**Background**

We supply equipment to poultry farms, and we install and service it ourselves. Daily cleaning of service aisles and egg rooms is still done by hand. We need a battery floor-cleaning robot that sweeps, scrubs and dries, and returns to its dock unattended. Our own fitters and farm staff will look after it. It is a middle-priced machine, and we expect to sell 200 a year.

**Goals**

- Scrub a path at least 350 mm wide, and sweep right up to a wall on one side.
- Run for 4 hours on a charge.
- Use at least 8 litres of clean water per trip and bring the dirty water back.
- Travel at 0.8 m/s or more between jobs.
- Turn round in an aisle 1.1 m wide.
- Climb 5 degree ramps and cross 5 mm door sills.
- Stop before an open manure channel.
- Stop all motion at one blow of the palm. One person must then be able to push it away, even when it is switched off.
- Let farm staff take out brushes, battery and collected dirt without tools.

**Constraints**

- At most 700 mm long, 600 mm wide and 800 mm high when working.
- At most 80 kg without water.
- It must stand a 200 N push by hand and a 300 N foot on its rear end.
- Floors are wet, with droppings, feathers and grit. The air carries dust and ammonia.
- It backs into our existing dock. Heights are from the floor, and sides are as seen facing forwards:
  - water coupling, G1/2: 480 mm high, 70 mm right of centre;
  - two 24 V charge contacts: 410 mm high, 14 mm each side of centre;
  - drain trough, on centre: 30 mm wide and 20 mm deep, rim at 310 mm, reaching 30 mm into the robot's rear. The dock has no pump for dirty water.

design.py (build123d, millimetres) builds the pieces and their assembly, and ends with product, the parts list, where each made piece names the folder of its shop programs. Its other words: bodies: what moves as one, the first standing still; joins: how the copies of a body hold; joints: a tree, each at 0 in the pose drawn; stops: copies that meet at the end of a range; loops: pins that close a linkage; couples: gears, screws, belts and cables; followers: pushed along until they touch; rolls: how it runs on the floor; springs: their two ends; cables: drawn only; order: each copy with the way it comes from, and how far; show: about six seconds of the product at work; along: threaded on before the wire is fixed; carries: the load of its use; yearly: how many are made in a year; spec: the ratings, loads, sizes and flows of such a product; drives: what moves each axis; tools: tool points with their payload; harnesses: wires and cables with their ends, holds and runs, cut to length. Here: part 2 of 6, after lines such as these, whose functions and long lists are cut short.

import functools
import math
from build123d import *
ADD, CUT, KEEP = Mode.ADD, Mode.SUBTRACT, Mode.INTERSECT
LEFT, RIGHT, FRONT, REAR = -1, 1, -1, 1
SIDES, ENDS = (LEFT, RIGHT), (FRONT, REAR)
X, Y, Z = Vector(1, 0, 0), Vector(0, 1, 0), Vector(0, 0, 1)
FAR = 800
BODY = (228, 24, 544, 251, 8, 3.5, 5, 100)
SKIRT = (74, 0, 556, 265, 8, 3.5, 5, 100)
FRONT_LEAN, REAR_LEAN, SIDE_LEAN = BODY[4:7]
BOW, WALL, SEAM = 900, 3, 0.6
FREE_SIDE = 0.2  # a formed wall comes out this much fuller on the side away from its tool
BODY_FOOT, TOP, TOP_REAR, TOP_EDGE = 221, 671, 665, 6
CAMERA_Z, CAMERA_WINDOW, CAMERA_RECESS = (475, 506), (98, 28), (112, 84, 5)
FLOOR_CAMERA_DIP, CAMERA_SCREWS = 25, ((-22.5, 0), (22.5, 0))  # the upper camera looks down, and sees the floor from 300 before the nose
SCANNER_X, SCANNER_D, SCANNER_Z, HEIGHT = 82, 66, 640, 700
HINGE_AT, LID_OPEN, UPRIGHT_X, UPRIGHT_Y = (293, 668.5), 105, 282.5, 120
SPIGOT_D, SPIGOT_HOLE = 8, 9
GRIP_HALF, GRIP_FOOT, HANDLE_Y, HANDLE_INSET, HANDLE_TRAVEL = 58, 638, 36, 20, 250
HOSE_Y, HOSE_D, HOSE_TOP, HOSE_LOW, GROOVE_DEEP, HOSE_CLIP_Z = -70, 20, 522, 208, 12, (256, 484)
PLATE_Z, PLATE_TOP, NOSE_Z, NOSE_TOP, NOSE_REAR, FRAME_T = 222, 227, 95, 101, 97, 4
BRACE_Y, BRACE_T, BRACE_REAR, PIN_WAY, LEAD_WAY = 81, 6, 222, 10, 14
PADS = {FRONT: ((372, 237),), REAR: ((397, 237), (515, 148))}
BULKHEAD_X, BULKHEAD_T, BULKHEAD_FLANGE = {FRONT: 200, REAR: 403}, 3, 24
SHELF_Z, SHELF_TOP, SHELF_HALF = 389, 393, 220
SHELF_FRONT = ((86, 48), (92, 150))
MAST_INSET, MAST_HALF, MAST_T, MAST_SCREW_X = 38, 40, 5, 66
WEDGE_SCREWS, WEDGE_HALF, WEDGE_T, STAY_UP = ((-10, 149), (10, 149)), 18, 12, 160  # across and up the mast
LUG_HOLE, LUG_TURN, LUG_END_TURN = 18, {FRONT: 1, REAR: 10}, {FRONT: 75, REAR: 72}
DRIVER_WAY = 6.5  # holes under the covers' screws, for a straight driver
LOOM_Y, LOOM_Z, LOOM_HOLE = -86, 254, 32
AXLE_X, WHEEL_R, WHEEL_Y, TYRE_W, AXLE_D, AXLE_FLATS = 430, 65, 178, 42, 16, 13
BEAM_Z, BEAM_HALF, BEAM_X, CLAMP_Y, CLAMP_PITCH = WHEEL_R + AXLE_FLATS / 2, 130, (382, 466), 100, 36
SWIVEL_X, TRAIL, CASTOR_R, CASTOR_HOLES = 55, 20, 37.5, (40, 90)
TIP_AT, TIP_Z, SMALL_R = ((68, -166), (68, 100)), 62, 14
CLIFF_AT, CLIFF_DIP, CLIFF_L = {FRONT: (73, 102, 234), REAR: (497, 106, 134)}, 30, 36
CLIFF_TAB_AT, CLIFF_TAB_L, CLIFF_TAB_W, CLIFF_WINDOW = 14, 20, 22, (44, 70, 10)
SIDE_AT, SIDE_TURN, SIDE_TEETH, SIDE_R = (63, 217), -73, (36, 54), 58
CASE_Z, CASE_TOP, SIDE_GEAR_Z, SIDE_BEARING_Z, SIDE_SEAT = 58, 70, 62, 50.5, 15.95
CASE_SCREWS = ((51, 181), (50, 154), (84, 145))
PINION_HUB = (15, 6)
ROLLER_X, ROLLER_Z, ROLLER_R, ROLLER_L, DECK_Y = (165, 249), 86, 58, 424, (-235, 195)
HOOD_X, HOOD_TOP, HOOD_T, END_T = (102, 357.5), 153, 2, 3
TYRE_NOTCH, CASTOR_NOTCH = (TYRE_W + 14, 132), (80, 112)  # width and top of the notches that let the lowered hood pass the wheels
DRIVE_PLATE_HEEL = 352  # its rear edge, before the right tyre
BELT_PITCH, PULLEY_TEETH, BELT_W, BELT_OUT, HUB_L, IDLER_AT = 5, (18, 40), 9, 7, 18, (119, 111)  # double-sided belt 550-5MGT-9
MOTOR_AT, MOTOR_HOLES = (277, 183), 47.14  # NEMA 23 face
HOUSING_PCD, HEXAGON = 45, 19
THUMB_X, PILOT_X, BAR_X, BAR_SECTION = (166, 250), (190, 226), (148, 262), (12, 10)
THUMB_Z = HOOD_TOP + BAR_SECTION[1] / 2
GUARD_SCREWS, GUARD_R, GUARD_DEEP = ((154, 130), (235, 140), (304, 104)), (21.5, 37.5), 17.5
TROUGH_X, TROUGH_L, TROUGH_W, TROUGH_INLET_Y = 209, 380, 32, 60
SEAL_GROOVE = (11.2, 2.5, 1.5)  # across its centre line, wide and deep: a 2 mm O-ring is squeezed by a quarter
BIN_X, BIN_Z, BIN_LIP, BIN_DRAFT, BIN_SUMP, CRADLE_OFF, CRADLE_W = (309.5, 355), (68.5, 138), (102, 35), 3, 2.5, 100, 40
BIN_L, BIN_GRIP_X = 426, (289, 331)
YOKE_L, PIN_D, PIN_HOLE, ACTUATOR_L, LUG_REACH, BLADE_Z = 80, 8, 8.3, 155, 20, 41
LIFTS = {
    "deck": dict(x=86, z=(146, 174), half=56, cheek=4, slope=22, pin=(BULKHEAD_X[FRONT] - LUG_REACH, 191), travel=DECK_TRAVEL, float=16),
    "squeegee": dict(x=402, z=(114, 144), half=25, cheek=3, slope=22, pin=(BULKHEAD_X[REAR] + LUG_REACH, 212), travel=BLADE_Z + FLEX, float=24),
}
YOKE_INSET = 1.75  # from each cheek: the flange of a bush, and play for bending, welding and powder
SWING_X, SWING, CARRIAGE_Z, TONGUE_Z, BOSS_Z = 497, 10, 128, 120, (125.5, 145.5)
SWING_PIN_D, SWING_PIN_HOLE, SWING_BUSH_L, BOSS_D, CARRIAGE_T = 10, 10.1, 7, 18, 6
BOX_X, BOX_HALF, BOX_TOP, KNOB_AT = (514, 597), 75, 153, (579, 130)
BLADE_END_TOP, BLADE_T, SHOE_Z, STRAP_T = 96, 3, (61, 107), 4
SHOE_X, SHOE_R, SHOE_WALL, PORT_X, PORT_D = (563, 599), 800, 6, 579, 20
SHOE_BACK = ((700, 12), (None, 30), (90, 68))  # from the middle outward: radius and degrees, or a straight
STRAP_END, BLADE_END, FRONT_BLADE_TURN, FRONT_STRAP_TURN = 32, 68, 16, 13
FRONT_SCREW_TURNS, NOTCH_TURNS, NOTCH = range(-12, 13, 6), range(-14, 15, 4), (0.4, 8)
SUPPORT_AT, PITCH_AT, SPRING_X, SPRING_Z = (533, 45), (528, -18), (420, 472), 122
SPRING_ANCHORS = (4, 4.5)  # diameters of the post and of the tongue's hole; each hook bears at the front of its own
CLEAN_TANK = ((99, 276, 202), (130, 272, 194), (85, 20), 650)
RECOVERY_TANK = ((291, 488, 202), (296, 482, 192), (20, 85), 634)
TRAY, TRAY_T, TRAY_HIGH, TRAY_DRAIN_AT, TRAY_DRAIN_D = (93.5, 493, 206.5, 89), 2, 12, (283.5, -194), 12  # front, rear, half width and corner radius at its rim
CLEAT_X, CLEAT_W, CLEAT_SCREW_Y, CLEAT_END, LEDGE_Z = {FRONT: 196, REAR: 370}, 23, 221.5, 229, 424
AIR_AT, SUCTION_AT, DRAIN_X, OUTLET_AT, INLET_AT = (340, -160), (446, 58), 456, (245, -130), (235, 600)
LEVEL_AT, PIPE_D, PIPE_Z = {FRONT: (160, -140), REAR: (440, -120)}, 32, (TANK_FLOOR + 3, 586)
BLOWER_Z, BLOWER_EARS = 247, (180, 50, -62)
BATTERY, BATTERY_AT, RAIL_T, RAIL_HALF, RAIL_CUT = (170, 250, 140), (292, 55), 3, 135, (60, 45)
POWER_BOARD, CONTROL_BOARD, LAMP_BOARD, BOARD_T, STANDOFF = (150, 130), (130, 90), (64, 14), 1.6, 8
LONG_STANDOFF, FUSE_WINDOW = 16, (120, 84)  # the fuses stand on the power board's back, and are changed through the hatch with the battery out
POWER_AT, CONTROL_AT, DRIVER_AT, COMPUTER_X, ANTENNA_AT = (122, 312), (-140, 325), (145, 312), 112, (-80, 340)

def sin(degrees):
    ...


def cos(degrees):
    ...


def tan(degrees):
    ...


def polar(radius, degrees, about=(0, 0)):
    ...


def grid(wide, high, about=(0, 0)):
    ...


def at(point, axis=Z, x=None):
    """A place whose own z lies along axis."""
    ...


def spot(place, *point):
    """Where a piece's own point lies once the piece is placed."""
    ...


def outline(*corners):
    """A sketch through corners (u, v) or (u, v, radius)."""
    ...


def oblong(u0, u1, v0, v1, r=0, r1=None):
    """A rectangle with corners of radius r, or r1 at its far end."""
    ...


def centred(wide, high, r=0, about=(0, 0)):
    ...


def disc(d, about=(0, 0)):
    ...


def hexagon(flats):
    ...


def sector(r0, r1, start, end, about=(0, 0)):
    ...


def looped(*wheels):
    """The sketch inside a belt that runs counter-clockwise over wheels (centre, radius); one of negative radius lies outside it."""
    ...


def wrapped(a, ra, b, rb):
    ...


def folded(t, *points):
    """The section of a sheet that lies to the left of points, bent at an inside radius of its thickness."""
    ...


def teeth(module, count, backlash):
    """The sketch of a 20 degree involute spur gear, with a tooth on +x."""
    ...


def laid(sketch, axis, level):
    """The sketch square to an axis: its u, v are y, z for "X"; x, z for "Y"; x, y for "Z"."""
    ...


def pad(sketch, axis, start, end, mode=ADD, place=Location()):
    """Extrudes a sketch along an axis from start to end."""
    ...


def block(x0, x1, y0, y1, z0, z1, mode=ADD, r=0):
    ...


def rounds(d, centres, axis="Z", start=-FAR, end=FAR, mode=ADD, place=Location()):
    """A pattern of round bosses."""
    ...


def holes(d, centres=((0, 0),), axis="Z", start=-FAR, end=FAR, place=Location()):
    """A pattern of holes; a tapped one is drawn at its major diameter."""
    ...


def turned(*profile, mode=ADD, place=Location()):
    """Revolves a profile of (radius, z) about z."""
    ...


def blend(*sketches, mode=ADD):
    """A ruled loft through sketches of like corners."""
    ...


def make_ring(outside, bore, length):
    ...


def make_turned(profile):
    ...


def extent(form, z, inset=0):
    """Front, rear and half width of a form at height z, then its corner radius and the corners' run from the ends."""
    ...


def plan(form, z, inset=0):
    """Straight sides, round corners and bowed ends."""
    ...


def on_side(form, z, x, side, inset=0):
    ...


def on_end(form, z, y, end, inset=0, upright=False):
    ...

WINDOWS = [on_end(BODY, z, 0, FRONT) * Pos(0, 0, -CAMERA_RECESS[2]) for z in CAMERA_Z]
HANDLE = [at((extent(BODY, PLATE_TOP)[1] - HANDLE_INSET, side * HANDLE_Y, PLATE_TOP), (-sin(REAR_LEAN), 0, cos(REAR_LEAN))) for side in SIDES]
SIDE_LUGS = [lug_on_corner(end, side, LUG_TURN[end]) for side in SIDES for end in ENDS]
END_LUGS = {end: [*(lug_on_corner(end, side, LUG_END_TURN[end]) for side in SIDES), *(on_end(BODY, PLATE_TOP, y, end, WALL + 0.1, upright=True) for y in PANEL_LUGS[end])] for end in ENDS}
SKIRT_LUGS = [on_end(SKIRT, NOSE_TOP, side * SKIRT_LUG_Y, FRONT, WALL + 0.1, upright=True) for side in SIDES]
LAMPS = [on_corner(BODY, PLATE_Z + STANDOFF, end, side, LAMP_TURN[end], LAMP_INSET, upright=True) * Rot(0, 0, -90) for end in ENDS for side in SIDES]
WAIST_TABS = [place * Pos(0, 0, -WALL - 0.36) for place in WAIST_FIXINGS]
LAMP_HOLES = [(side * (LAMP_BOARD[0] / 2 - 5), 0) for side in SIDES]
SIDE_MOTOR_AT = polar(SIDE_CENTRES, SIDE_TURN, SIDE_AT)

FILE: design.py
SIDE_MOTOR_SCREWS = [polar(15.5, SIDE_TURN + 120 * k, SIDE_MOTOR_AT) for k in range(3)]
BULKHEAD_SCREWS = {end: [(BULKHEAD_X[end] + end * 14, y) for y in (-182, -64, 64, 182)] for end in ENDS}
SHELF_SCREWS = {end: [(BULKHEAD_X[end] - end * 15, side * (SHELF_HALF - 8)) for side in SIDES] for end in ENDS}
MAST_SCREWS = [(MAST_SCREW_X, side * 26) for side in SIDES]
UPRIGHTS = [(UPRIGHT_X, side * UPRIGHT_Y) for side in SIDES]
SCANNER_SCREWS = [polar(20, 60 + 120 * k) for k in range(3)]
BLOWER_MOUNTS = [polar(66, a) for a in BLOWER_EARS]
PUMP_FEET, COMPUTER_FEET, DRIVER_FEET = [(-27, -25), (-27, -70)], grid(60, 126), grid(106, 96)
BATTERY_STOP_AT = (BATTERY_AT[0], BATTERY_AT[1] + BATTERY[1] / 2 + 26)
WHEEL_LEADS, MOTOR_LEAD, SIDE_LEAD, LOW_LEAD, KEEL_WAY = [(478, -108), (470, 108)], (290, LOOM_Y), (130, 130), (140, -108), (124, 208)
PLATE_WAYS = [*WHEEL_LEADS, MOTOR_LEAD, SIDE_LEAD, LOW_LEAD]
CLIFF_SENSORS = [at((x, side * y, z), *ways) for end, (x, y, z) in CLIFF_AT.items() for side in SIDES
                 for ways in [((cos(CLIFF_DIP), 0, sin(CLIFF_DIP)), X) if end == FRONT else (Z, Y * side)]]
MAST = on_end(BODY, SHELF_TOP, 0, FRONT, MAST_INSET)
DEPTH_CAMERA = WINDOWS[0] * Pos(0, 0, CAMERA_RECESS[2] - MAST_INSET)
WEDGE_SEAT = Pos(0, 127.5, 6.2) * Rot(FLOOR_CAMERA_DIP + FRONT_LEAN, 0, 0)


def on_bulkhead(end, centre, lift=0):
    """A place on a bulkhead's outer face: y up, z away from it."""
    return at((BULKHEAD_X[end] + end * lift, *centre), X * end, Y * end)


def board_holes(size):
    return grid(size[0] - 10, size[1] - 10) + [(0, side * (size[1] / 2 - 5)) for side in SIDES]


BOARDS = [(FRONT, POWER_BOARD, on_bulkhead(FRONT, POWER_AT, LONG_STANDOFF - BULKHEAD_T)), *((end, CONTROL_BOARD, on_bulkhead(end, CONTROL_AT, STANDOFF - BULKHEAD_T)) for end in ENDS)]
DRIVER = on_bulkhead(REAR, DRIVER_AT)


def seen(axis, places, points=((0, 0),)):
    """Where points of placed pieces lie, seen along an axis."""
    return [tuple(v for name, v in zip("XYZ", spot(place, *p)) if name != axis) for place in places for p in points]


def make_main_plate():
    with BuildPart() as plate:
        pad(plan(BODY, BODY[0], 8), "Z", PLATE_Z, PLATE_TOP)
        holes(36, [(lift["pin"][0], 0) for lift in LIFTS.values()])
        pad(centred(70, 54, 27, (SUCTION_AT[0] + 16, SUCTION_AT[1])), "Z", 0, FAR, CUT)
        edge = [(DRAIN_X - 15, 14, 12), (514, 14, 4), (522, 22, 4), (560, 22, 0)]
        pad(outline(*((x, HOSE_Y + y, r) for x, y, r in edge), *((x, HOSE_Y - y, r) for x, y, r in edge[::-1])), "Z", 0, FAR, CUT)
        holes(34, [(AIR_AT[0] + 42, AIR_AT[1])])
        block(226, 268, 225, 270, 0, FAR, CUT, r=8)  # fingers get behind the hatch's hem
        holes(20, [*PLATE_WAYS, OUTLET_AT])
        holes(TRAY_DRAIN_D + 1, [TRAY_DRAIN_AT])
        for place in LAMPS:
            pad(centred(42, 7, 3.5), "Z", -20, 0, CUT, place)
        for place in WAIST_TABS:
            pad(centred(14.1, 5.6), "Z", -10, 10, CUT, at(spot(place, 0, 19, -FRAME_T / 2), Z, spot(place, 1, 0) - place.position))
        for place in CLIFF_SENSORS[:2]:
            (front, rear, wide), foot = CLIFF_WINDOW, spot(place, CLIFF_TAB_L, 0, CLIFF_TAB_AT + FRAME_T / 2)
            pad(oblong(front, rear, foot.Y - wide / 2, foot.Y + wide / 2, wide / 2), "Z", 0, FAR, CUT)
            pad(centred(5.6, CLIFF_TAB_W + 0.1, 0, (foot.X - 0.9, foot.Y)), "Z", 0, FAR, CUT)
        holes(4.2, seen("Z", LAMPS, LAMP_HOLES))
        holes(4.5, seen("Z", SIDE_LUGS + END_LUGS[FRONT] + END_LUGS[REAR], [(LUG_HOLE, 0)]))
        holes(5, [*BULKHEAD_SCREWS[FRONT], *BULKHEAD_SCREWS[REAR], BATTERY_STOP_AT, *seen("Z", [Pos(*AIR_AT)], BLOWER_MOUNTS)])
        holes(4, seen("Z", [Pos(*OUTLET_AT)], PUMP_FEET) + seen("Z", [Pos(COMPUTER_X, 0)], COMPUTER_FEET))
    return plate.part


def make_nose_plate():
    with BuildPart() as plate:
        pad(plan(SKIRT, NOSE_TOP, 7), "Z", NOSE_Z, NOSE_TOP)
        pad(outline((0, -186), (NOSE_REAR, -186, 8), (NOSE_REAR, 153, 2), (72, 152, 12), (57, 162, 12), (55.5, 177, 8), (59, 190, 2), (0, 190)), "Z", 0, FAR, KEEP)
        holes(6, grid(*CASTOR_HOLES, (SWIVEL_X, 0)))
        holes(8, TIP_AT)
        holes(DRIVER_WAY, seen("Z", END_LUGS[FRONT], [(LUG_HOLE, 0)]))
        holes(4, CASE_SCREWS)
        holes(4.5, seen("Z", SKIRT_LUGS, [(LUG_HOLE, 0)]))
    return plate.part


def pivots(lift, moving=False):
    """The two pivots of a lift on the frame, or on the raised tool."""
    return [polar(YOKE_L * moving, LIFTS[lift]["slope"], (LIFTS[lift]["x"], z)) for z in LIFTS[lift]["z"]]


def make_keel():
    with BuildPart() as keel:
        pad(outline((24, NOSE_TOP), (NOSE_REAR, NOSE_TOP), (NOSE_REAR, 125, 10), (140, 168, 10), (140, PLATE_Z), (106, PLATE_Z), (99, 183, 4), (72, 183, 10)), "Y", 0, FRAME_T)
        holes(PIN_HOLE, pivots("deck"), "Y")
        holes(LEAD_WAY, [KEEL_WAY], "Y")
    return keel.part


def make_keel_brace():
    """It carries the castor's blows past the deck's tower, to the main plate under the front bulkhead."""
    with BuildPart() as brace:
        pad(outline((46, NOSE_TOP), (NOSE_REAR, NOSE_TOP), (NOSE_REAR, 125, 10), (170, 198, 20), (BRACE_REAR, 212), (BRACE_REAR, PLATE_Z), (106, PLATE_Z), (100, 180, 10), (76, 154, 30)),
            "Y", -BRACE_T / 2, BRACE_T / 2)
        holes(PIN_WAY, [pivots("deck")[0], pivots("deck", True)[1]], "Y")  # two of the deck's pins go in through these
        holes(LEAD_WAY, [KEEL_WAY], "Y")
    return brace.part


def channel(half, foot, top, t):
    return folded(t, (-half, top), (-half, foot), (half, foot), (half, top))


def make_axle_beam():
    front, rear = BEAM_X
    with BuildPart() as beam:
        pad(channel(BEAM_HALF, BEAM_Z, PLATE_Z, FRAME_T), "X", 360, 520)
        pad(outline((front, 60), (front, 100, 10), (374, 140, 10), (374, 230), (492, 230), (492, 183, 4), (513, 183, 2), (513, 130, 3), (rear, 130, 10), (rear, 60)), "Y", -FAR, FAR, KEEP)
        holes(9, grid(CLAMP_PITCH, 2 * CLAMP_Y, (AXLE_X, 0)))
        for side in SIDES:
            pad(centred(24, 44, 10, (AXLE_X, side * 58)), "Z", 0, 100, CUT)
        pad(oblong(SPRING_X[0] - 8, rear + 1, -13, 13, 10, 0), "Z", 0, 100, CUT)  # room for the lowered squeegee's centring spring and carriage
        pad(oblong(rear - 14, rear + 1, -31, 31, 4, 0), "Z", 0, 100, CUT)
    return beam.part


def make_wing():
    """A fender over each wheel, which carries the skirts."""
    with BuildPart() as wing:
        pad(outline((374, BEAM_HALF), (528, BEAM_HALF, 5), (526, 160, 40), (478, 222, 80), (410, 246, 80), (362, 246, 4), (362, 222, 4)), "Z", 0, FRAME_T)
        holes(4.5, PADS[FRONT] + PADS[REAR])
        holes(DRIVER_WAY, seen("Z", [SIDE_LUGS[3], END_LUGS[REAR][1]], [(LUG_HOLE, 0)]))
    return wing.part


def make_waist_tab():
    with BuildPart() as tab:
        pad(outline((-7, -9, 3), (7, -9, 3), (7, 20), (-7, 20)), "Z", -FRAME_T, 0)
        holes(4)
    return tab.part


def make_cliff_tab():
    with BuildPart() as tab:
        half = CLIFF_TAB_W / 2
        pad(oblong(-half, CLIFF_TAB_L, -half, half, 8, 0), "Z", 0, FRAME_T)
        holes(12.5)
    return tab.part


def make_pivot_post():
    """Its head is widened for the weld to the main plate."""
    x, foot = LIFTS["squeegee"]["x"], BEAM_Z + FRAME_T
    with BuildPart() as post:
        pad(outline((x - 8, foot), (x + 9, foot), (x + 9, PLATE_Z), (x - 28, PLATE_Z), (x - 28, PLATE_Z - 5), (x - 8, PLATE_Z - 25, 10)), "Y", 0, LIFTS["squeegee"]["cheek"])
        holes(PIN_HOLE, pivots("squeegee"), "Y")
    return post.part


def make_battery_rail():
    """Its ends are sawn askew, to a ramp and a flare that lead the battery in."""
    with BuildPart() as rail:
        pad(outline((0, 0), (20, 0), (20, RAIL_T), (RAIL_T, RAIL_T), (RAIL_T, 20), (0, 20)), "Y", -RAIL_HALF, RAIL_HALF)
        for side in SIDES:
            split(bisect_by=Plane((0, side * RAIL_HALF, 0), z_dir=(-tan(RAIL_CUT[1]), -side, -tan(RAIL_CUT[0]))))
    return rail.part


def make_battery_buffer():
    with BuildPart() as stop:
        pad(outline((-15, 0), (15, 0), (15, 22, 4), (-15, 22, 4)), "Y", -FRAME_T, 0)
    return stop.part


STOP_MAGNET = on_side(BODY, PLATE_TOP + 16, BATTERY_AT[0], RIGHT, WALL + 3)


def make_battery_latch():
    """Its inner leg holds the battery in; its outer leg is the strike of the hatch's lowest magnet."""
    inner, strike = BATTERY_AT[1] + BATTERY[1] / 2, lambda z: (extent(BODY, z, WALL + 3)[2], z)
    with BuildPart() as latch:
        pad(folded(2, (inner, PLATE_TOP + 26), (inner, PLATE_TOP), strike(PLATE_TOP), strike(PLATE_TOP + 26)), "X", -20, 20)
        holes(5.5, [(0, BATTERY_STOP_AT[1])])
    return latch.part


def bulkhead(end):
    """A Z section: the foot points away from the battery, the top flange over it."""
    x, inner = BULKHEAD_X[end], BULKHEAD_X[end] - end * BULKHEAD_T
    line = [(inner + end * BULKHEAD_FLANGE, PLATE_TOP), (inner, PLATE_TOP), (inner, SHELF_Z - BULKHEAD_T), (x - end * BULKHEAD_FLANGE, SHELF_Z - BULKHEAD_T)]
    pad(folded(BULKHEAD_T, *line[::-end]), "Y", -SHELF_HALF, SHELF_HALF)
    edge = [(206, 200, 0), (206, 340, 10), (SHELF_HALF, 368, 10), (SHELF_HALF, 400, 0)]
    pad(outline(*edge, *((-y, z, r) for y, z, r in edge[::-1])), "X", 0, FAR, KEEP)
    pad(centred(48, 30, 5, (0, PLATE_TOP)), "X", 0, FAR, CUT)
    holes(5.5, BULKHEAD_SCREWS[end])
    holes(6.4, SHELF_SCREWS[end])
    holes(LOOM_HOLE, [(LOOM_Y, LOOM_Z)], "X")
    holes(4.2, [p for e, size, place in BOARDS if e == end for p in seen("X", [place], board_holes(size))], "X")


def make_front_bulkhead():
    with BuildPart() as wall:
        bulkhead(FRONT)
        pad(centred(*FUSE_WINDOW, 6, POWER_AT), "X", 0, FAR, CUT)
    return wall.part


def make_rear_bulkhead():
    with BuildPart() as wall:
        bulkhead(REAR)
        holes(3, seen("X", [DRIVER], DRIVER_FEET), "X")
    return wall.part


# Each port: its hole in tank and tray, the way for its nut through the shelf, and its place
TANK_PORTS = {FRONT: [(17, 28, OUTLET_AT), (10.5, 19, LEVEL_AT[FRONT])],
              REAR: [(41, 59, AIR_AT), (41, 59, SUCTION_AT), (25, 38, (DRAIN_X, 0)), (25, 38, (DRAIN_X, HOSE_Y)), (10.5, 19, LEVEL_AT[REAR])]}
CLEATS = [Pos(CLEAT_X[end], 0) * Rot(0, 0, turn) for end in ENDS for turn in (180, 0)]


def make_tank_shelf():
    """The ears at its sides take the tanks' cleats; the two behind brace the guide tubes of the handle."""
    ears = [(x + way * 12, y, r) for x in CLEAT_X.values() for way, y, r in ((-1, SHELF_HALF, 2), (-1, CLEAT_END, 3), (1, CLEAT_END, 3), (1, SHELF_HALF, 2))]
    edge = [(56, 42, 5), (*SHELF_FRONT[0], 8), (*SHELF_FRONT[1], 60), (164, SHELF_HALF, 40), *ears, (420, SHELF_HALF, 60), (488, 150, 60),
            (488, HANDLE_Y + 14, 6), (528, HANDLE_Y + 14, 12), (528, HANDLE_Y - 14, 12), (488, HANDLE_Y - 14, 6)]
    with BuildPart() as shelf:
        pad(outline(*edge, *((x, -y, r) for x, y, r in edge[::-1])), "Z", SHELF_Z, SHELF_TOP)
        holes(5.5, SHELF_SCREWS[FRONT] + SHELF_SCREWS[REAR] + MAST_SCREWS + UPRIGHTS)
        holes(21, seen("Z", HANDLE, [(0, 0, (SHELF_Z + SHELF_TOP) / 2 - PLATE_TOP)]))
        holes(5, seen("Z", CLEATS, [(0, CLEAT_SCREW_Y)]))
        holes(TRAY_DRAIN_D + 1, [TRAY_DRAIN_AT])
        for _, d, centre in TANK_PORTS[FRONT] + TANK_PORTS[REAR]:
            holes(d, [centre])
    return shelf.part


def make_tank_cleat():
    """Its round nose lies in a flute of the tank, and holds the ledge at the flute's foot down."""
    wall = CLEAN_TANK[0][2] - 1
    with BuildPart() as cleat:
        pad(folded(3, (wall - CLEAT_W / 2, LEDGE_Z), (TRAY[2] + 1.5, LEDGE_Z), (TRAY[2] + 1.5, SHELF_TOP), (CLEAT_END, SHELF_TOP)), "X", -CLEAT_W / 2, CLEAT_W / 2)
        pad(oblong(wall - CLEAT_W / 2, CLEAT_END, -CLEAT_W / 2, CLEAT_W / 2, CLEAT_W / 2, 3).rotate(Axis.Z, 90), "Z", 0, FAR, KEEP)
        holes(5.5, [(0, CLEAT_SCREW_Y)])
    return cleat.part


def make_sensor_mast():
    web = lambda z: (extent(BODY, z, MAST_INSET + MAST_T)[0], z)
    with BuildPart() as mast:
        pad(folded(MAST_T, (MAST_SCREW_X - 9, SHELF_TOP), web(SHELF_TOP), web(SCANNER_Z), (SCANNER_X - 28, SCANNER_Z)), "Y", -MAST_HALF, MAST_HALF)
        holes(5, MAST_SCREWS, end=SHELF_TOP + MAST_T)
        holes(3.4, seen("Z", [Pos(SCANNER_X, 0)], SCANNER_SCREWS), start=SCANNER_Z - MAST_T)
        holes(16, [(SCANNER_X + 12, 0)], start=SCANNER_Z - MAST_T)
        holes(3.4, CAMERA_SCREWS, start=-MAST_T - 1, end=2, place=DEPTH_CAMERA)
        holes(4, WEDGE_SCREWS, start=-MAST_T - 1, end=2, place=MAST)
    return mast.part


def make_camera_wedge():
    """Tips the floor camera; its head takes the screws of the panel's stay."""
    with BuildPart() as wedge:
        block(-30, 30, 120, 143, 0, WEDGE_T, r=2)
        block(-WEDGE_HALF, WEDGE_HALF, 140, STAY_UP + 7, 0, WEDGE_T, r=2)
        pad(centred(80, 40), "Z", 0, 20, CUT, WEDGE_SEAT)
        holes(3.4, CAMERA_SCREWS, start=-4, end=1, place=WEDGE_SEAT)
        holes(7, CAMERA_SCREWS, start=-20, end=-3, place=WEDGE_SEAT)
        holes(4.5, WEDGE_SCREWS)
        holes(3.1, [(STAY_UP, WEDGE_T / 2)], "X")
    return wedge.part


def make_panel_stay():
    """A U that is bonded to the front panel under the pod, and screwed from the sides."""
    half, out = WEDGE_HALF + 2.1, MAST_INSET - WALL - 0.2
    with BuildPart() as stay:
        pad(folded(2, (half, 1), (half, out), (-half, out), (-half, 1)), "Y", STAY_UP - 10, STAY_UP + 10)
        holes(5, [(STAY_UP, WEDGE_T / 2)], "X")
    return stay.part


UPRIGHT_L, UPRIGHT_TAP = TOP_REAR - SHELF_TOP, 14


def make_upright():
    """Its spigots pass through tray and top, so that the screws clamp shelf and hinge on metal."""
    with BuildPart() as upright:
        pad(disc(SPIGOT_D), "Z", 0, UPRIGHT_L)
        pad(disc(12), "Z", WALL, UPRIGHT_L - WALL)
        for place in (Location(), at((0, 0, UPRIGHT_L), -Z)):
            tapped_end(5, 4.2, UPRIGHT_TAP, place)
    return upright.part


CLAMP_SIZE = (54, 36, 20)


def make_axle_clamp():
    """Its groove is 0.3 shallower than the shaft across its flats, so that the screws squeeze the shaft."""
    with BuildPart() as clamp:
        pad(centred(*CLAMP_SIZE[:2]), "Z", -CLAMP_SIZE[2], 0)
        half = AXLE_D / 2 + 0.1
        pad(outline((-half - 0.5, 0), (-half, -0.5), (-half, 0.3 - AXLE_FLATS), (half, 0.3 - AXLE_FLATS), (half, -0.5), (half + 0.5, 0)), "Y", -FAR, FAR, CUT)
        holes(9, [(side * CLAMP_PITCH / 2, 0) for side in SIDES])
    return clamp.part


# ---------------------------------------------------------------- Side brush drive

def d_shape(d, flat):
    """The section of a shaft with a flat at x = flat."""
    y = math.sqrt(d * d / 4 - flat * flat)
    return Face(Wire([Edge.make_three_point_arc((flat, y), (-d / 2, 0), (flat, -y)), Edge.make_line((flat, -y), (flat, y))]))


CASE_ARM = ((42, 205), (42, 147, 8), (92, 134, 8), (101, 178, 20), (90, 212))


def make_gear_case():
    with BuildPart() as case:
        turned((6.5, 49), (11, 49), (11, CASE_Z), (30.5, CASE_Z), (36, CASE_TOP), (6.5, CASE_TOP), place=Pos(*SIDE_AT))
        pad(outline(*CASE_ARM), "Z", CASE_Z, CASE_TOP)
        rounds(PINION_HUB[0] + 7, [SIDE_MOTOR_AT], "Z", SIDE_GEAR_Z - PINION_HUB[1] - 3, CASE_Z)
        holes(PINION_HUB[0] + 3, [SIDE_MOTOR_AT], start=SIDE_GEAR_Z - PINION_HUB[1] - 1)
        for centre, count in zip((SIDE_MOTOR_AT, SIDE_AT), SIDE_TEETH):
            holes(count + 4, [centre], start=CASE_Z + 2.5)
        holes(SIDE_SEAT, [SIDE_AT], start=SIDE_BEARING_Z)  # seat of two 688 bearings; it is sintered 0.5 under size and milled to this
        holes(4.5, CASE_SCREWS)
    return case.part


def make_gear_case_lid():
    with BuildPart() as lid:
        pad(outline(*CASE_ARM), "Z", CASE_TOP, CASE_TOP + 3)
        pad(disc(72, SIDE_AT), "Z", CASE_TOP, CASE_TOP + 3)
        holes(12.3, [SIDE_MOTOR_AT])
        holes(4.5, CASE_SCREWS)
        for centre in SIDE_MOTOR_SCREWS:
            turned((0, 0), (3.4, 0), (1.7, 1.7), (1.7, 3), (0, 3), mode=CUT, place=Pos(*centre, CASE_TOP))
    return lid.part


SIDE_GEAR_W, MOTOR_FLAT = 7, 2.5
SIDE_BORES = ((6.04, MOTOR_FLAT + 0.02), (7.98, 3.5))  # the pinion slides on the motor's shaft; the gear is pressed on its spindle
PINION_SCREW = at((MOTOR_FLAT, 0, -PINION_HUB[1] / 2), X)


def make_side_pinion():
    """A set screw on the shaft's flat holds it; it slips off by hand to uncover the motor's screws."""
    with BuildPart() as pinion:
        pad(teeth(1, SIDE_TEETH[0], 0.15), "Z", 0, SIDE_GEAR_W)
        pad(disc(PINION_HUB[0]), "Z", -PINION_HUB[1], 0)
        pad(d_shape(*SIDE_BORES[0]), "Z", -FAR, FAR, CUT)
        holes(3, start=-1, end=9, place=PINION_SCREW)
    return pinion.part


def make_side_gear():
    with BuildPart() as gear:
        pad(teeth(1, SIDE_TEETH[1], 0.15), "Z", 0, SIDE_GEAR_W)
        pad(d_shape(*SIDE_BORES[1]), "Z", -FAR, FAR, CUT)
    return gear.part


SIDE_SPINDLE = ((0, -21), (3.5, -21), (4, -20.5), (4, -1.5), (5, -1.5), (5, 0), (4, 0), (4, 6.5), (3.5, 7), (0, 7))
SIDE_FLATS = ((-21, -12), (0, 7))


def tapped_end(d, core, deep, place):
    """A blind tapped hole, drilled 3 deeper than its thread."""
    turned((0, 0), (d / 2, 0), (d / 2, deep), (core / 2, deep), (core / 2, deep + 3), (0, deep + 3 + 0.3 * core), mode=CUT, place=place)


def make_side_spindle():
    with BuildPart() as spindle:
        turned(*SIDE_SPINDLE)
        for start, end in SIDE_FLATS:
            block(SIDE_BORES[1][1], 6, -6, 6, start, end, CUT)
        tapped_end(4, 3.3, 9, Pos(0, 0, SIDE_SPINDLE[0][1]))
    return spindle.part


# ---------------------------------------------------------------- Brush deck

HOOD = ((HOOD_X[1], 80), (HOOD_X[1], HOOD_TOP), (HOOD_X[0] + 31, HOOD_TOP), (HOOD_X[0], HOOD_TOP - 31), (HOOD_X[0], 102))
HOUSING_SCREWS = [polar(HOUSING_PCD / 2, 120 * k) for k in range(3)]
HOUSINGS = [at((x, y, ROLLER_Z), Y * -side, Z) for side, y in ((RIGHT, DECK_Y[1]), (LEFT, DECK_Y[0])) for x in ROLLER_X]  # right front, right rear, left front, left rear
DECK_MIDDLE = sum(DECK_Y) / 2
TROUGH_SCREWS = [(side * 11, 85 * k) for side in SIDES for k in range(-2, 3)]
TROUGH = Pos(TROUGH_X, DECK_MIDDLE, HOOD_TOP)
BAR_SCREWS = [(x, DECK_Y[0] + BAR_SECTION[0] / 2) for x in (155, 208, 238)]
DECK_DRIVER_WAY = seen("Z", SIDE_LUGS[:1], [(LUG_HOLE, 0)])


def make_deck_hood():
    with BuildPart() as hood:
        pad(folded(HOOD_T, *HOOD), "Y", DECK_Y[0] + 0.5, DECK_Y[1])
        for y in (-WHEEL_Y, WHEEL_Y):
            block(ROLLER_X[1], AXLE_X, y - TYRE_NOTCH[0] / 2, y + TYRE_NOTCH[0] / 2, 0, TYRE_NOTCH[1], CUT)
        block(SWIVEL_X, ROLLER_X[0], -CASTOR_NOTCH[0] / 2, CASTOR_NOTCH[0] / 2, 0, CASTOR_NOTCH[1], CUT)
        holes(4.5, seen("Z", [TROUGH], TROUGH_SCREWS) + BAR_SCREWS)
        holes(DRIVER_WAY, DECK_DRIVER_WAY)
        holes(1.6, [(TROUGH_X, DECK_MIDDLE + 50 * k - 175) for k in range(8)])  # water drips between the rollers
    return hood.part


def make_idler_bar():
    """Screwed on the hood's open end; it takes the idler plate's pilot pins and thumb screws."""
    with BuildPart() as bar:
        block(*BAR_X, DECK_Y[0], DECK_Y[0] + BAR_SECTION[0], HOOD_TOP, HOOD_TOP + BAR_SECTION[1])
        holes(5, [(x, THUMB_Z) for x in THUMB_X], "Y")
        holes(4.2, [(x, THUMB_Z) for x in PILOT_X], "Y")
        holes(4, BAR_SCREWS)
        holes(DRIVER_WAY, DECK_DRIVER_WAY)
    return bar.part


def end_plate(edge, y, lobe):
    """The features that both ends of the deck share: a lobe, a bore and three screws for each roller."""
    pad(outline(*edge), "Y", y, y + END_T)
    rounds(lobe, [(x, ROLLER_Z) for x in ROLLER_X], "Y", y, y + END_T)
    holes(24, [(x, ROLLER_Z) for x in ROLLER_X], "Y")
    holes(4.5, seen("Y", HOUSINGS[:2], HOUSING_SCREWS), "Y")


def make_drive_plate():
    """At work it stands 17 over the floor, which is what the bristles may wear."""
    x, z = MOTOR_AT
    front, rear = ((roller, ROLLER_Z) for roller in ROLLER_X)
    with BuildPart() as plate:
        pad(wrapped(front, GUARD_R[1], rear, GUARD_R[1]), "Y", DECK_Y[1], DECK_Y[1] + END_T)
        end_plate(((97, 96, 8), (97, 130, 8), (x - 32, z + 32, 20), (x + 32, z + 32, 5), (x + 42, 156, 8), (358, 156, 3), (358, TYRE_NOTCH[1], 8),
                   (DRIVE_PLATE_HEEL, 112, 8), (DRIVE_PLATE_HEEL, 76, 3), (326, 76, 3), (326, 66, 3), (128, 66, 8)), DECK_Y[1], 70)
        for d, centres in ((38.5, [MOTOR_AT]), (4.5, grid(MOTOR_HOLES, MOTOR_HOLES, MOTOR_AT))):
            for centre in centres:
                pad(centred(d, d + 4, d / 2, centre), "Y", -FAR, FAR, CUT)  # slots that tension the belt
        holes(3, GUARD_SCREWS, "Y")
        holes(6.2, [IDLER_AT], "Y")
    return plate.part


def make_idler_plate():
    """It passes the brush door with the deck raised, and ends before the bin."""
    top, rear = THUMB_Z + 6, BIN_GRIP_X[0] - 1
    with BuildPart() as plate:
        end_plate(((118, 94, 4), (118, 116, 4), (153, top, 5), (262, top, 5), (279, 146, 8), (279, 130, 8), (rear, 117, 5), (rear, 66, 2), (130, 66, 8)), DECK_Y[0] - END_T, 70)
        holes(5.5, [(x, THUMB_Z) for x in THUMB_X], "Y")
        holes(3.98, [(x, THUMB_Z) for x in PILOT_X], "Y")
    return plate.part


HOUSING_OUTSIDE = ((27, 0), (27.5, 0.5), (27.5, 5.5), (27, 6), (17.5, 6), (17.5, 20), (16.5, 21))
HOUSING_BORE = ((14.4, 0), (14, 0.4), (14, 16.05), (11, 16.05))  # seat of two 6001 bearings
SEAL_BORE = ((11, 17), (12, 17), (12, 20.2), (12.3, 21))  # shoulder, seat and 20 degree lead-in of a 16 x 24 x 3 lip seal


def make_bearing_housing():
    with BuildPart() as housing:
        turned(*HOUSING_OUTSIDE, *SEAL_BORE[::-1], *HOUSING_BORE[::-1])
        holes(4, HOUSING_SCREWS)
    return housing.part


JOURNAL, COLLAR, SEAL_LEAD, KEY_AT, KEY_L = 11.99, (16, 22), 2, -9, 14
# A plunger in each idler spindle holds the roller against its drive spindle, and takes up 2 each way in the lengths of deck and roller
SOCKET_FLOOR, ROLLER_FLOAT, PLUNGER_D, PLUNGER_L, PLUNGER_COLLAR = 46, 2, 12, 15, 1
SPINDLE_TAIL = {"drive": 0.5 - HUB_L, "idler": 0.5}
SPINDLE_NOSE = {"drive": SOCKET_FLOOR, "idler": SOCKET_FLOOR - ROLLER_FLOAT - PLUNGER_COLLAR}


def spindle_profile(kind):
    """A cone of 27 degrees leads the seal's lip onto the collar."""
    tail, nose, r = SPINDLE_TAIL[kind], SPINDLE_NOSE[kind], JOURNAL / 2
    return ((0, tail), (r - 0.5, tail), (r, tail + 0.5), (r, COLLAR[0]), (7, COLLAR[0]), (8, COLLAR[0] + SEAL_LEAD), (8, COLLAR[1]), (11.5, COLLAR[1]),
            (11.5, nose - 3), (8.5, nose), (0, nose))


def spindle(kind):
    turned(*spindle_profile(kind))
    pad(hexagon(HEXAGON), "Z", -FAR, FAR, KEEP)
    tapped_end(5, 4.2, 9, Pos(0, 0, SPINDLE_TAIL[kind]))


def make_drive_spindle():
    with BuildPart() as piece:
        spindle("drive")
        pad(centred(4, KEY_L, 2, (0, KEY_AT)), "X", 3.5, 7, CUT)  # DIN 6885 key 4 x 4
    return piece.part


def make_idler_spindle():
    with BuildPart() as piece:
        spindle("idler")
        r, deep = PLUNGER_D / 2, PLUNGER_L + 0.5
        turned((0, 0), (r + 0.4, 0), (r, 0.4), (r, deep), (r - 0.1, deep), (r - 0.1, deep + 1), (0, deep + 4.5), mode=CUT, place=at((0, 0, SPINDLE_NOSE["idler"]), -Z))
    return piece.part


BELT_WHEELS = ((MOTOR_AT, 0), (IDLER_AT, 0), *(((x, ROLLER_Z), 1) for x in ROLLER_X))  # centre, and small or large


def make_belt_guard():
    """Local y = 0 lies on the drive plate. The belt runs dry; a slot at the bottom lets water out."""
    rollers = [centre for centre, large in BELT_WHEELS if large]
    with BuildPart() as guard:
        pad(wrapped(rollers[1], 20, GUARD_SCREWS[2], 6), "Y", 0, 5)
        for wall, mode in ((0, ADD), (2, CUT)):
            pad(looped(*((centre, GUARD_R[k] - wall) for centre, k in BELT_WHEELS)), "Y", 0, GUARD_DEEP - wall, mode)
            rounds(24 - 2 * wall, rollers, "Y", 0, GUARD_DEEP + 5 - wall, mode)
        rounds(11, GUARD_SCREWS[:2], "Y", 0, GUARD_DEEP)
        holes(7, GUARD_SCREWS[:2], "Y", 5)
        holes(3.4, GUARD_SCREWS, "Y")
        holes(12, grid(MOTOR_HOLES, MOTOR_HOLES, MOTOR_AT), "Y", 0, 3)
        pad(centred(12, 8, 0, (sum(ROLLER_X) / 2, ROLLER_Z - GUARD_R[1])), "Y", 0, 2, CUT)
    return guard.part


def trough_slot(wide):
    return centred(wide, TROUGH_L - 20 + wide, wide / 2)

def make_water_trough():
    across, wide, deep = SEAL_GROOVE
    with BuildPart() as trough:
        pad(centred(TROUGH_W, TROUGH_L), "Z", 0, 12)
        pad(trough_slot(across + wide).make_holes([trough_slot(across - wide).outer_wire()]), "Z", 0, deep, CUT)
        pad(trough_slot(6), "Z", 0, 4, CUT)
        holes(3.1, TROUGH_SCREWS)
        holes(6, [(0, TROUGH_INLET_Y)])
    return trough.part


def float_slot(lift):
    """The actuator's pin hangs the tool from the top of this slot. At the end of its stroke it stands in the middle, and the tool rides on the floor."""
    (x, z), free = LIFTS[lift]["pin"], LIFTS[lift]["float"]
    pad(centred(PIN_HOLE, PIN_HOLE + free, PIN_HOLE / 2, (x, z - free / 2)), "Y", -FAR, FAR, CUT)


def make_deck_tower():
    lift = LIFTS["deck"]
    with BuildPart() as tower:
        pad(channel(lift["half"] + lift["cheek"], HOOD_TOP, 220, lift["cheek"]), "X", 149, 192)
        pad(outline((149, 140), (192, 140), (192, 196, 8), (170, 214, 8), (149, 214, 8)), "Y", -FAR, FAR, KEEP)
        holes(PIN_HOLE, pivots("deck", True), "Y")
        float_slot("deck")
    return tower.part


@functools.cache
def bin_form(wall):
    """Its front wall leans out over the rear roller, to catch what that throws. Its sump drops between the cradles, and keeps it from sliding out."""
    def section(z):
        half, inset = (BIN_X[1] - BIN_X[0]) / 2, wall + (BIN_Z[1] - z) * tan(BIN_DRAFT)
        return laid(oblong(inset - half - max(z - knee, 0) * tan(BIN_LIP[1]), half - inset, inset - BIN_L / 2, BIN_L / 2 - inset, 10 - inset), "Z", z - BIN_Z[0])

    def sump(z):
        inset = wall / sin(45) - z
        return laid(centred(24 - 2 * inset, 2 * CRADLE_OFF - CRADLE_W - 1 - 2 * inset, 8 - inset), "Z", z)

    knee = BIN_LIP[0] + wall * tan(BIN_LIP[1] / 2)
    with BuildPart() as form:
        blend(section(BIN_Z[0] + wall), section(knee), section(BIN_Z[1] + 10))
        fillet(form.edges().group_by(Axis.Z)[0], 5 - wall)
        blend(sump(wall - BIN_SUMP), sump(wall))
    return form.part


BIN_WALL = 1.5
BIN = Pos(sum(BIN_X) / 2, DECK_MIDDLE, BIN_Z[0])
BIN_SCREWS = [at((x, 14 * tan(BIN_DRAFT) - BIN_L / 2, BIN_Z[1] - BIN_Z[0] - 14), (0, -1, -tan(BIN_DRAFT))) for x in (-22, -7)]
BIN_DRAINS = [at((side * 5, y, -BIN_SUMP), -Z) for side in SIDES for y in range(-70, 71, 20)]  # a sieve in the sump: water runs off before the squeegee


def make_debris_bin():
    lip = (BIN_X[1] - BIN_X[0]) / 2 + (BIN_Z[1] - BIN_LIP[0]) * tan(BIN_LIP[1]) - 1  # trimmed blunt
    with BuildPart() as tray:
        add(bin_form(0))
        block(-lip, FAR, -FAR, FAR, -FAR, BIN_Z[1] - BIN_Z[0], KEEP)
        add(bin_form(BIN_WALL), mode=CUT)
        for place in BIN_SCREWS:
            holes(3.2, start=-4, end=2, place=place)
        holes(3.2, seen("Z", BIN_DRAINS), end=0)
    return tray.part


def make_bin_grip():
    """Closes the deck's end behind the idler plate; fingers hook under its lip."""
    (front, rear), face, top = BIN_GRIP_X, DECK_Y[0] - END_T, BIN_Z[1] - 6
    with BuildPart() as grip:
        pad(outline((front, 66, 1), (rear - 5, 66, 2), (rear, 72, 2), (rear, top), (front, top)), "Y", face, DECK_Y[0])
        pad(outline((face, top), (face - 16, top, 6), (face - 16, top - 26, 1), (face - 13.5, top - 26, 1), (face - 13.5, top - 13, 4), (face, top - 13)), "X", front, rear)
        block(rear - 26, rear, face, DECK_Y[0] + 5, top - 16, top)
        add(BIN * bin_form(-FREE_SIDE / 2), mode=CUT)
        for place in BIN_SCREWS:
            holes(2.2, start=-1, end=10, place=BIN * place)
    return grip.part


def make_bin_cradle():
    foot = BIN_Z[0] - FREE_SIDE / 2 - HOOD_T
    with BuildPart() as cradle:
        pad(folded(HOOD_T, (BIN_X[0] - 1, foot + 12), (BIN_X[0] - 1, foot), (HOOD_X[1] + HOOD_T, foot), (HOOD_X[1] + HOOD_T, foot + 36)), "Y", -CRADLE_W / 2, CRADLE_W / 2)
    return cradle.part


# ---------------------------------------------------------------- Lifts

def make_yoke(lift):
    """Two links and their bridge in one piece; the frame's pivot is its origin."""
    half, middle = LIFTS[lift]["half"] - YOKE_INSET, YOKE_L / 2
    with BuildPart() as yoke:
        pad(folded(3, (half, -8), (half, 16), (-half, 16), (-half, -8)), "X", -8, YOKE_L + 8)
        pad(outline((-8, -8, 8), (YOKE_L + 8, -8, 8), (YOKE_L + 8, 8, 8), (middle + 18, 8, 1.5), (middle + 18, 20), (middle - 2, 20), (middle - 2, 8, 1.5), (-8, 8, 8)), "Y", -FAR, FAR, KEEP)
        holes(10, [(0, 0), (YOKE_L, 0)], "Y")
    return yoke.part


def make_deck_yoke():
    return make_yoke("deck")


def make_squeegee_yoke():
    return make_yoke("squeegee")


PIN_GRIP = {name: lift["half"] + lift["cheek"] + 0.6 for name, lift in LIFTS.items()} | {"actuator": 12.7}
GROOVE_D, GROOVE_W, PIN_TIP = 6, 0.75, 3  # DIN 6799 clip 6


def pin_end(z, d=PIN_D, groove=GROOVE_D, wide=GROOVE_W):
    r = d / 2
    return [(r, z), (groove / 2, z), (groove / 2, z + wide), (r, z + wide), (r, z + PIN_TIP - 0.6), (r - 0.6, z + PIN_TIP), (0, z + PIN_TIP)]


def make_pin(kind):
    end = pin_end(PIN_GRIP[kind])
    return make_turned([(r, -z) for r, z in end[::-1]] + end)


def make_deck_pin():
    return make_pin("deck")


def make_squeegee_pin():
    return make_pin("squeegee")


def make_actuator_pin():
    return make_pin("actuator")


def make_actuator_lug():
    with BuildPart() as lug:
        pad(oblong(-9, LUG_REACH, -9, 9, 9, 0), "Y", -FRAME_T / 2, FRAME_T / 2)
        holes(PIN_HOLE, axis="Y")
    return lug.part


# ---------------------------------------------------------------- Squeegee

CARRIAGE = LIFTS["squeegee"]
SWING_STOP = SWING_X + (BOX_X[0] - SWING_X) / cos(SWING) - (CARRIAGE["half"] + CARRIAGE["cheek"]) * tan(SWING)


def make_carriage_cheek():
    """Its rear edge stops the swing."""
    with BuildPart() as cheek:
        pad(outline((462, CARRIAGE_Z, 8), (490, CARRIAGE_Z, 2), (498, TONGUE_Z, 2), (SWING_STOP, TONGUE_Z), (SWING_STOP, 160, 8), (489, 184, 8), (432, 221, 8), (413, 221, 8), (413, 178, 8)), "Y", 0, CARRIAGE["cheek"])
        holes(PIN_HOLE, pivots("squeegee", True), "Y")
        float_slot("squeegee")
    return cheek.part


def make_carriage_floor():
    edge = [(SPRING_X[0] - 7, 8, 6), (474, 12, 4), (474, CARRIAGE["half"], 0), (SWING_STOP, CARRIAGE["half"], 0)]
    with BuildPart() as floor:
        pad(outline(*edge, *((x, -y, r) for x, y, r in edge[::-1])), "Z", CARRIAGE_Z, CARRIAGE_Z + CARRIAGE_T)
        rounds(BOSS_D + 2 * CARRIAGE_T, [(SWING_X, 0)], "Z", CARRIAGE_Z, CARRIAGE_Z + CARRIAGE_T)
        holes(BOSS_D + 0.2, [(SWING_X, 0)])
        holes(SPRING_ANCHORS[0], [(SPRING_X[0], 0)])
    return floor.part


def make_swing_boss():
    return make_ring(BOSS_D, SWING_PIN_D + 2, BOSS_Z[1] - BOSS_Z[0])


BOX_T, WEB_T = 2.5, 3
TONGUES = (TONGUE_Z - 0.2, BOX_TOP - BOX_T - FRAME_T)  # their undersides
SWING_GRIP, SWING_GROOVE, SWING_HEAD = TONGUES[1] + FRAME_T + 0.5 - TONGUES[0], (8, 1.05), (14, 1.5)  # DIN 6799 clip 8


def make_swing_pin():
    """It is held at both ends, in a fork of two tongues: a foot with 300 N on the box's rear edge bends it with 80 MPa."""
    r, high = SWING_HEAD[0] / 2, SWING_HEAD[1]
    return make_turned([(0, -high), (r, -high), (r, 0), (SWING_PIN_D / 2, 0), *pin_end(SWING_GRIP, SWING_PIN_D, *SWING_GROOVE)])


HANGER_HALF = BOX_HALF + 3.75  # its 3 mm cheeks pass the box with 0.75 to spare; the thumb screws spring them shut at 300 N, a third of yield


def make_swing_tongue():
    edge = [(SPRING_X[1] - 5, 5, 4), (SWING_X - 8, 13, 10), (BOX_X[0], 18, 6), (BOX_X[0], BOX_HALF - BOX_T, 0), (BOX_X[0] + 20, BOX_HALF - BOX_T, 0)]
    with BuildPart() as tongue:
        pad(outline(*edge, *((x, -y, r) for x, y, r in edge[::-1])), "Z", TONGUES[0], TONGUES[0] + FRAME_T)
        holes(SWING_PIN_HOLE, [(SWING_X, 0)])
        holes(SPRING_ANCHORS[1], [(SPRING_X[1], 0)])
        holes(DRIVER_WAY, seen("Z", END_LUGS[REAR][2:3], [(LUG_HOLE, 0)]))
        holes(4, [PITCH_AT])  # the screw that keeps the hanger from tipping on its thumb screws
    return tongue.part


def make_upper_tongue():
    """The fork's upper arm, welded under the box's top and on the web."""
    nose, root = SWING_X - 12, BOX_X[0] + 2 + WEB_T
    with BuildPart() as tongue:
        pad(outline((nose, -12, 10), (BOX_X[0], -16, 6), (BOX_X[0] + 6, -30, 3), (BOX_X[0] + 28, -30, 3), (BOX_X[0] + 28, 7, 3), (root, 7, 2), (root, 16, 2), (nose, 12, 10)), "Z", TONGUES[1], TONGUES[1] + FRAME_T)
        holes(SWING_PIN_HOLE, [(SWING_X, 0)])
    return tongue.part


def make_swing_web():
    """Closes the box's front between the two tongues; the suction hose passes beside it."""
    half, foot, top = BOX_HALF - BOX_T, TONGUES[0] + FRAME_T, TONGUES[1]
    with BuildPart() as web:
        pad(outline((-half, foot), (24, foot), (16, top), (-half, top)), "X", BOX_X[0] + 2, BOX_X[0] + 2 + WEB_T)
    return web.part


def make_swing_box():
    with BuildPart() as box:
        pad(folded(BOX_T, (BOX_HALF, 114), (BOX_HALF, BOX_TOP), (-BOX_HALF, BOX_TOP), (-BOX_HALF, 114)), "X", BOX_X[0], BOX_X[1] - 6)
        pad(folded(BOX_T, (BOX_X[1], SHOE_Z[1] + 3), (BOX_X[1], BOX_TOP), (BOX_X[1] - 10, BOX_TOP)), "Y", 8 - BOX_HALF, BOX_HALF - 8)
        block(500, 552, 8, 64, 140, 160, CUT, r=12)  # way for the suction hose
        holes(6.4, [KNOB_AT], "Y")
    return box.part


HANGER_SCREWS, ELBOW_SCREWS = [(PORT_X - 1, side * 56) for side in SIDES], [(PORT_X + 2, -23), (PORT_X + 7, 24)]


def make_squeegee_hanger():
    with BuildPart() as hanger:
        pad(channel(HANGER_HALF, SHOE_Z[1], 147, 3), "X", 516, BOX_X[1])
        pad(outline((524, 100), (BOX_X[1], 100), (BOX_X[1], 116, 2), (589, 118, 2), (589, 147, 7), (516, 147, 7), (516, 116, 4), (524, 116, 2)), "Y", -FAR, FAR, KEEP)
        holes(22, [(PORT_X, 0)])
        holes(5.5, HANGER_SCREWS)
        holes(4.5, ELBOW_SCREWS)
        holes(8, [(SUPPORT_AT[0], side * SUPPORT_AT[1]) for side in SIDES])
        holes(5.5, [KNOB_AT], "Y")
    return hanger.part


def shoe_back(out, tail):
    """Stations along the right half of the shoe's back, at a distance out behind it: (point, heading) at the ends and middles of its arcs, then at the tail's end."""
    point, turn, stations = (SHOE_X[1] + out, 0), 0, []
    for radius, amount in (*SHOE_BACK, (None, tail)):
        if radius:
            centre = polar(-radius - out, turn, point)
            stations += [(polar(radius + out, turn + share * amount, centre), turn + share * amount) for share in (0.5, 1)]
        else:
            stations.append((polar(amount, turn + 90, point), turn))
        point, turn = stations[-1]
    return stations


def back_line(out, tail):
    half = [p for p, _ in shoe_back(out, tail)][1:]
    p = [(x, -y) for x, y in half[::-1]] + [(SHOE_X[1] + out, 0)] + half
    return [Edge.make_line(*p[k:k + 2]) for k in (0, 3, 6, 9)] + [Edge.make_three_point_arc(*p[k:k + 3]) for k in (1, 4, 7)], p[0], p[-1]


def back_band(out, t, tail):
    (inner, a, b), (outer, c, d) = back_line(out, tail), back_line(out + t, tail)
    return Face(Wire([*inner, *outer, Edge.make_line(a, c), Edge.make_line(b, d)]))


SHOE_CENTRE = (SHOE_X[0] - SHOE_R, 0)
STRAP_SCREW_Z = 84
REAR_SCREWS = [at((x, side * y, STRAP_SCREW_Z), (cos(turn), side * sin(turn), 0), Z) for side in SIDES for (x, y), turn in shoe_back(0, 0)[0:4:3]]
FRONT_SCREWS = [at((*polar(SHOE_R, a, SHOE_CENTRE), STRAP_SCREW_Z), (-cos(a), -sin(a), 0), Z) for a in FRONT_SCREW_TURNS]


def crescent(inset=0):
    """The shoe's plan, between its back and its flatter front."""
    edges, a, b = back_line(-inset, 10)
    shape = Face(Wire([*edges, Edge.make_line(a, b)])) - disc(2 * (SHOE_R + inset), SHOE_CENTRE).rotate(Axis((*SHOE_CENTRE, 0), Z), 180)
    return (shape & oblong(0, FAR, inset - 226, 226 - inset)).faces()[0]


def make_squeegee_shoe():
    with BuildPart() as shoe:
        pad(crescent(), "Z", *SHOE_Z)
        add(shoe_chamber(), mode=CUT)
        holes(PORT_D, [(sum(SHOE_X) / 2, 0)])
        for d, core, centres in ((5, 4.2, HANGER_SCREWS), (4, 3.3, ELBOW_SCREWS)):
            for centre in centres:
                tapped_end(d, core, 10, at((*centre, SHOE_Z[1]), -Z))
        for place in REAR_SCREWS + FRONT_SCREWS:
            holes(4, start=-SHOE_WALL - 3, end=1, place=place)
    return shoe.part


def shoe_chamber():
    """The suction chamber, as cast with 2 degrees of draft. A bridge between its halves brings the port down to the water."""
    mouth_plan = (crescent(SHOE_WALL) & oblong(0, FAR, PORT_D / 2 + SHOE_WALL, 208)).faces()[0]
    with BuildPart(mode=Mode.PRIVATE) as chamber:
        extrude(laid(mouth_plan.fillet_2d(6, [v for v in mouth_plan.vertices() if not PORT_D < v.Y < 207]), "Z", SHOE_Z[0] - 3), 35, dir=Z, taper=2)
        fillet(chamber.edges().group_by(Axis.Z)[-1], 3)
        mirror(about=Plane.XZ)
    return chamber.part


def make_rear_blade():
    with BuildPart() as blade:
        pad(back_band(0, BLADE_T, BLADE_END), "Z", BLADE_Z, BLADE_END_TOP)
        for place in REAR_SCREWS:
            holes(5, start=-1, end=5, place=place)
    return blade.part


def make_rear_strap():
    with BuildPart() as strap:
        pad(back_band(BLADE_T, STRAP_T, STRAP_END), "Z", *SHOE_Z)
        fillet([e for e in strap.edges() if abs(e.length - STRAP_T) < 0.01], 5)
        for place in REAR_SCREWS:
            turned((0, 1), (5.6, 1), (2.25, -2.35), (2.25, -5), (0, -5), mode=CUT, place=place * Pos(0, 0, BLADE_T + STRAP_T))
    return strap.part


def make_front_blade():
    """Its notches let water into the suction chamber."""
    with BuildPart() as blade:
        pad(sector(SHOE_R - BLADE_T, SHOE_R, -FRONT_BLADE_TURN, FRONT_BLADE_TURN, SHOE_CENTRE), "Z", BLADE_Z, BLADE_END_TOP)
        for a in NOTCH_TURNS:
            pad(sector(SHOE_R - 5, SHOE_R + 1, a - NOTCH[0] / 2, a + NOTCH[0] / 2, SHOE_CENTRE), "Z", BLADE_Z, BLADE_Z + NOTCH[1], CUT)
        for place in FRONT_SCREWS:
            holes(5, start=-1, end=5, place=place)
    return blade.part


def make_front_strap():
    with BuildPart() as strap:
        pad(sector(SHOE_R - BLADE_T - 1.5, SHOE_R - BLADE_T, -FRONT_STRAP_TURN, FRONT_STRAP_TURN, SHOE_CENTRE), "Z", SHOE_Z[0], BLADE_END_TOP)
        for place in FRONT_SCREWS:
            holes(4.5, start=0, end=6, place=place)
    return strap.part


ELBOW_TURN, ELBOW_R, ELBOW_RISE = 140, 16, 23
ELBOW_AT = Pos(PORT_X, 0, SHOE_Z[1] + 3)
ELBOW_OUT = at((*polar(ELBOW_R, ELBOW_TURN), ELBOW_RISE), (*polar(1, ELBOW_TURN), 0))


def pipe_bend(outside, bore, radius, rise, turn=0):
    """A pipe that rises along z and bends over toward turn."""
    ring, swing = disc(outside) - disc(bore), Rot(0, 0, turn)
    revolve(swing * laid(ring.faces()[0], "Z", rise - radius), Axis((*polar(radius, turn), rise - radius), (*polar(1, turn + 90), 0)), 90)


def make_suction_elbow():
    ears = [(x - PORT_X, y) for x, y in ELBOW_SCREWS]
    with BuildPart() as elbow:
        for ear in ears:
            pad(wrapped((0, 0), 14, ear, 6), "Z", 0, 4)
        rounds(26, [(0, 0)], "Z", 0, ELBOW_RISE - ELBOW_R)
        holes(22)
        holes(4.5, ears)
        pipe_bend(26, 22, ELBOW_R, ELBOW_RISE, ELBOW_TURN)
        turned((11, 0), (13, 0), (13, 6), (13.6, 6), (12.4, 12), (11, 12), place=ELBOW_OUT)
    return elbow.part


# ---------------------------------------------------------------- Tanks and air

TANKS = {FRONT: CLEAN_TANK, REAR: RECOVERY_TANK}
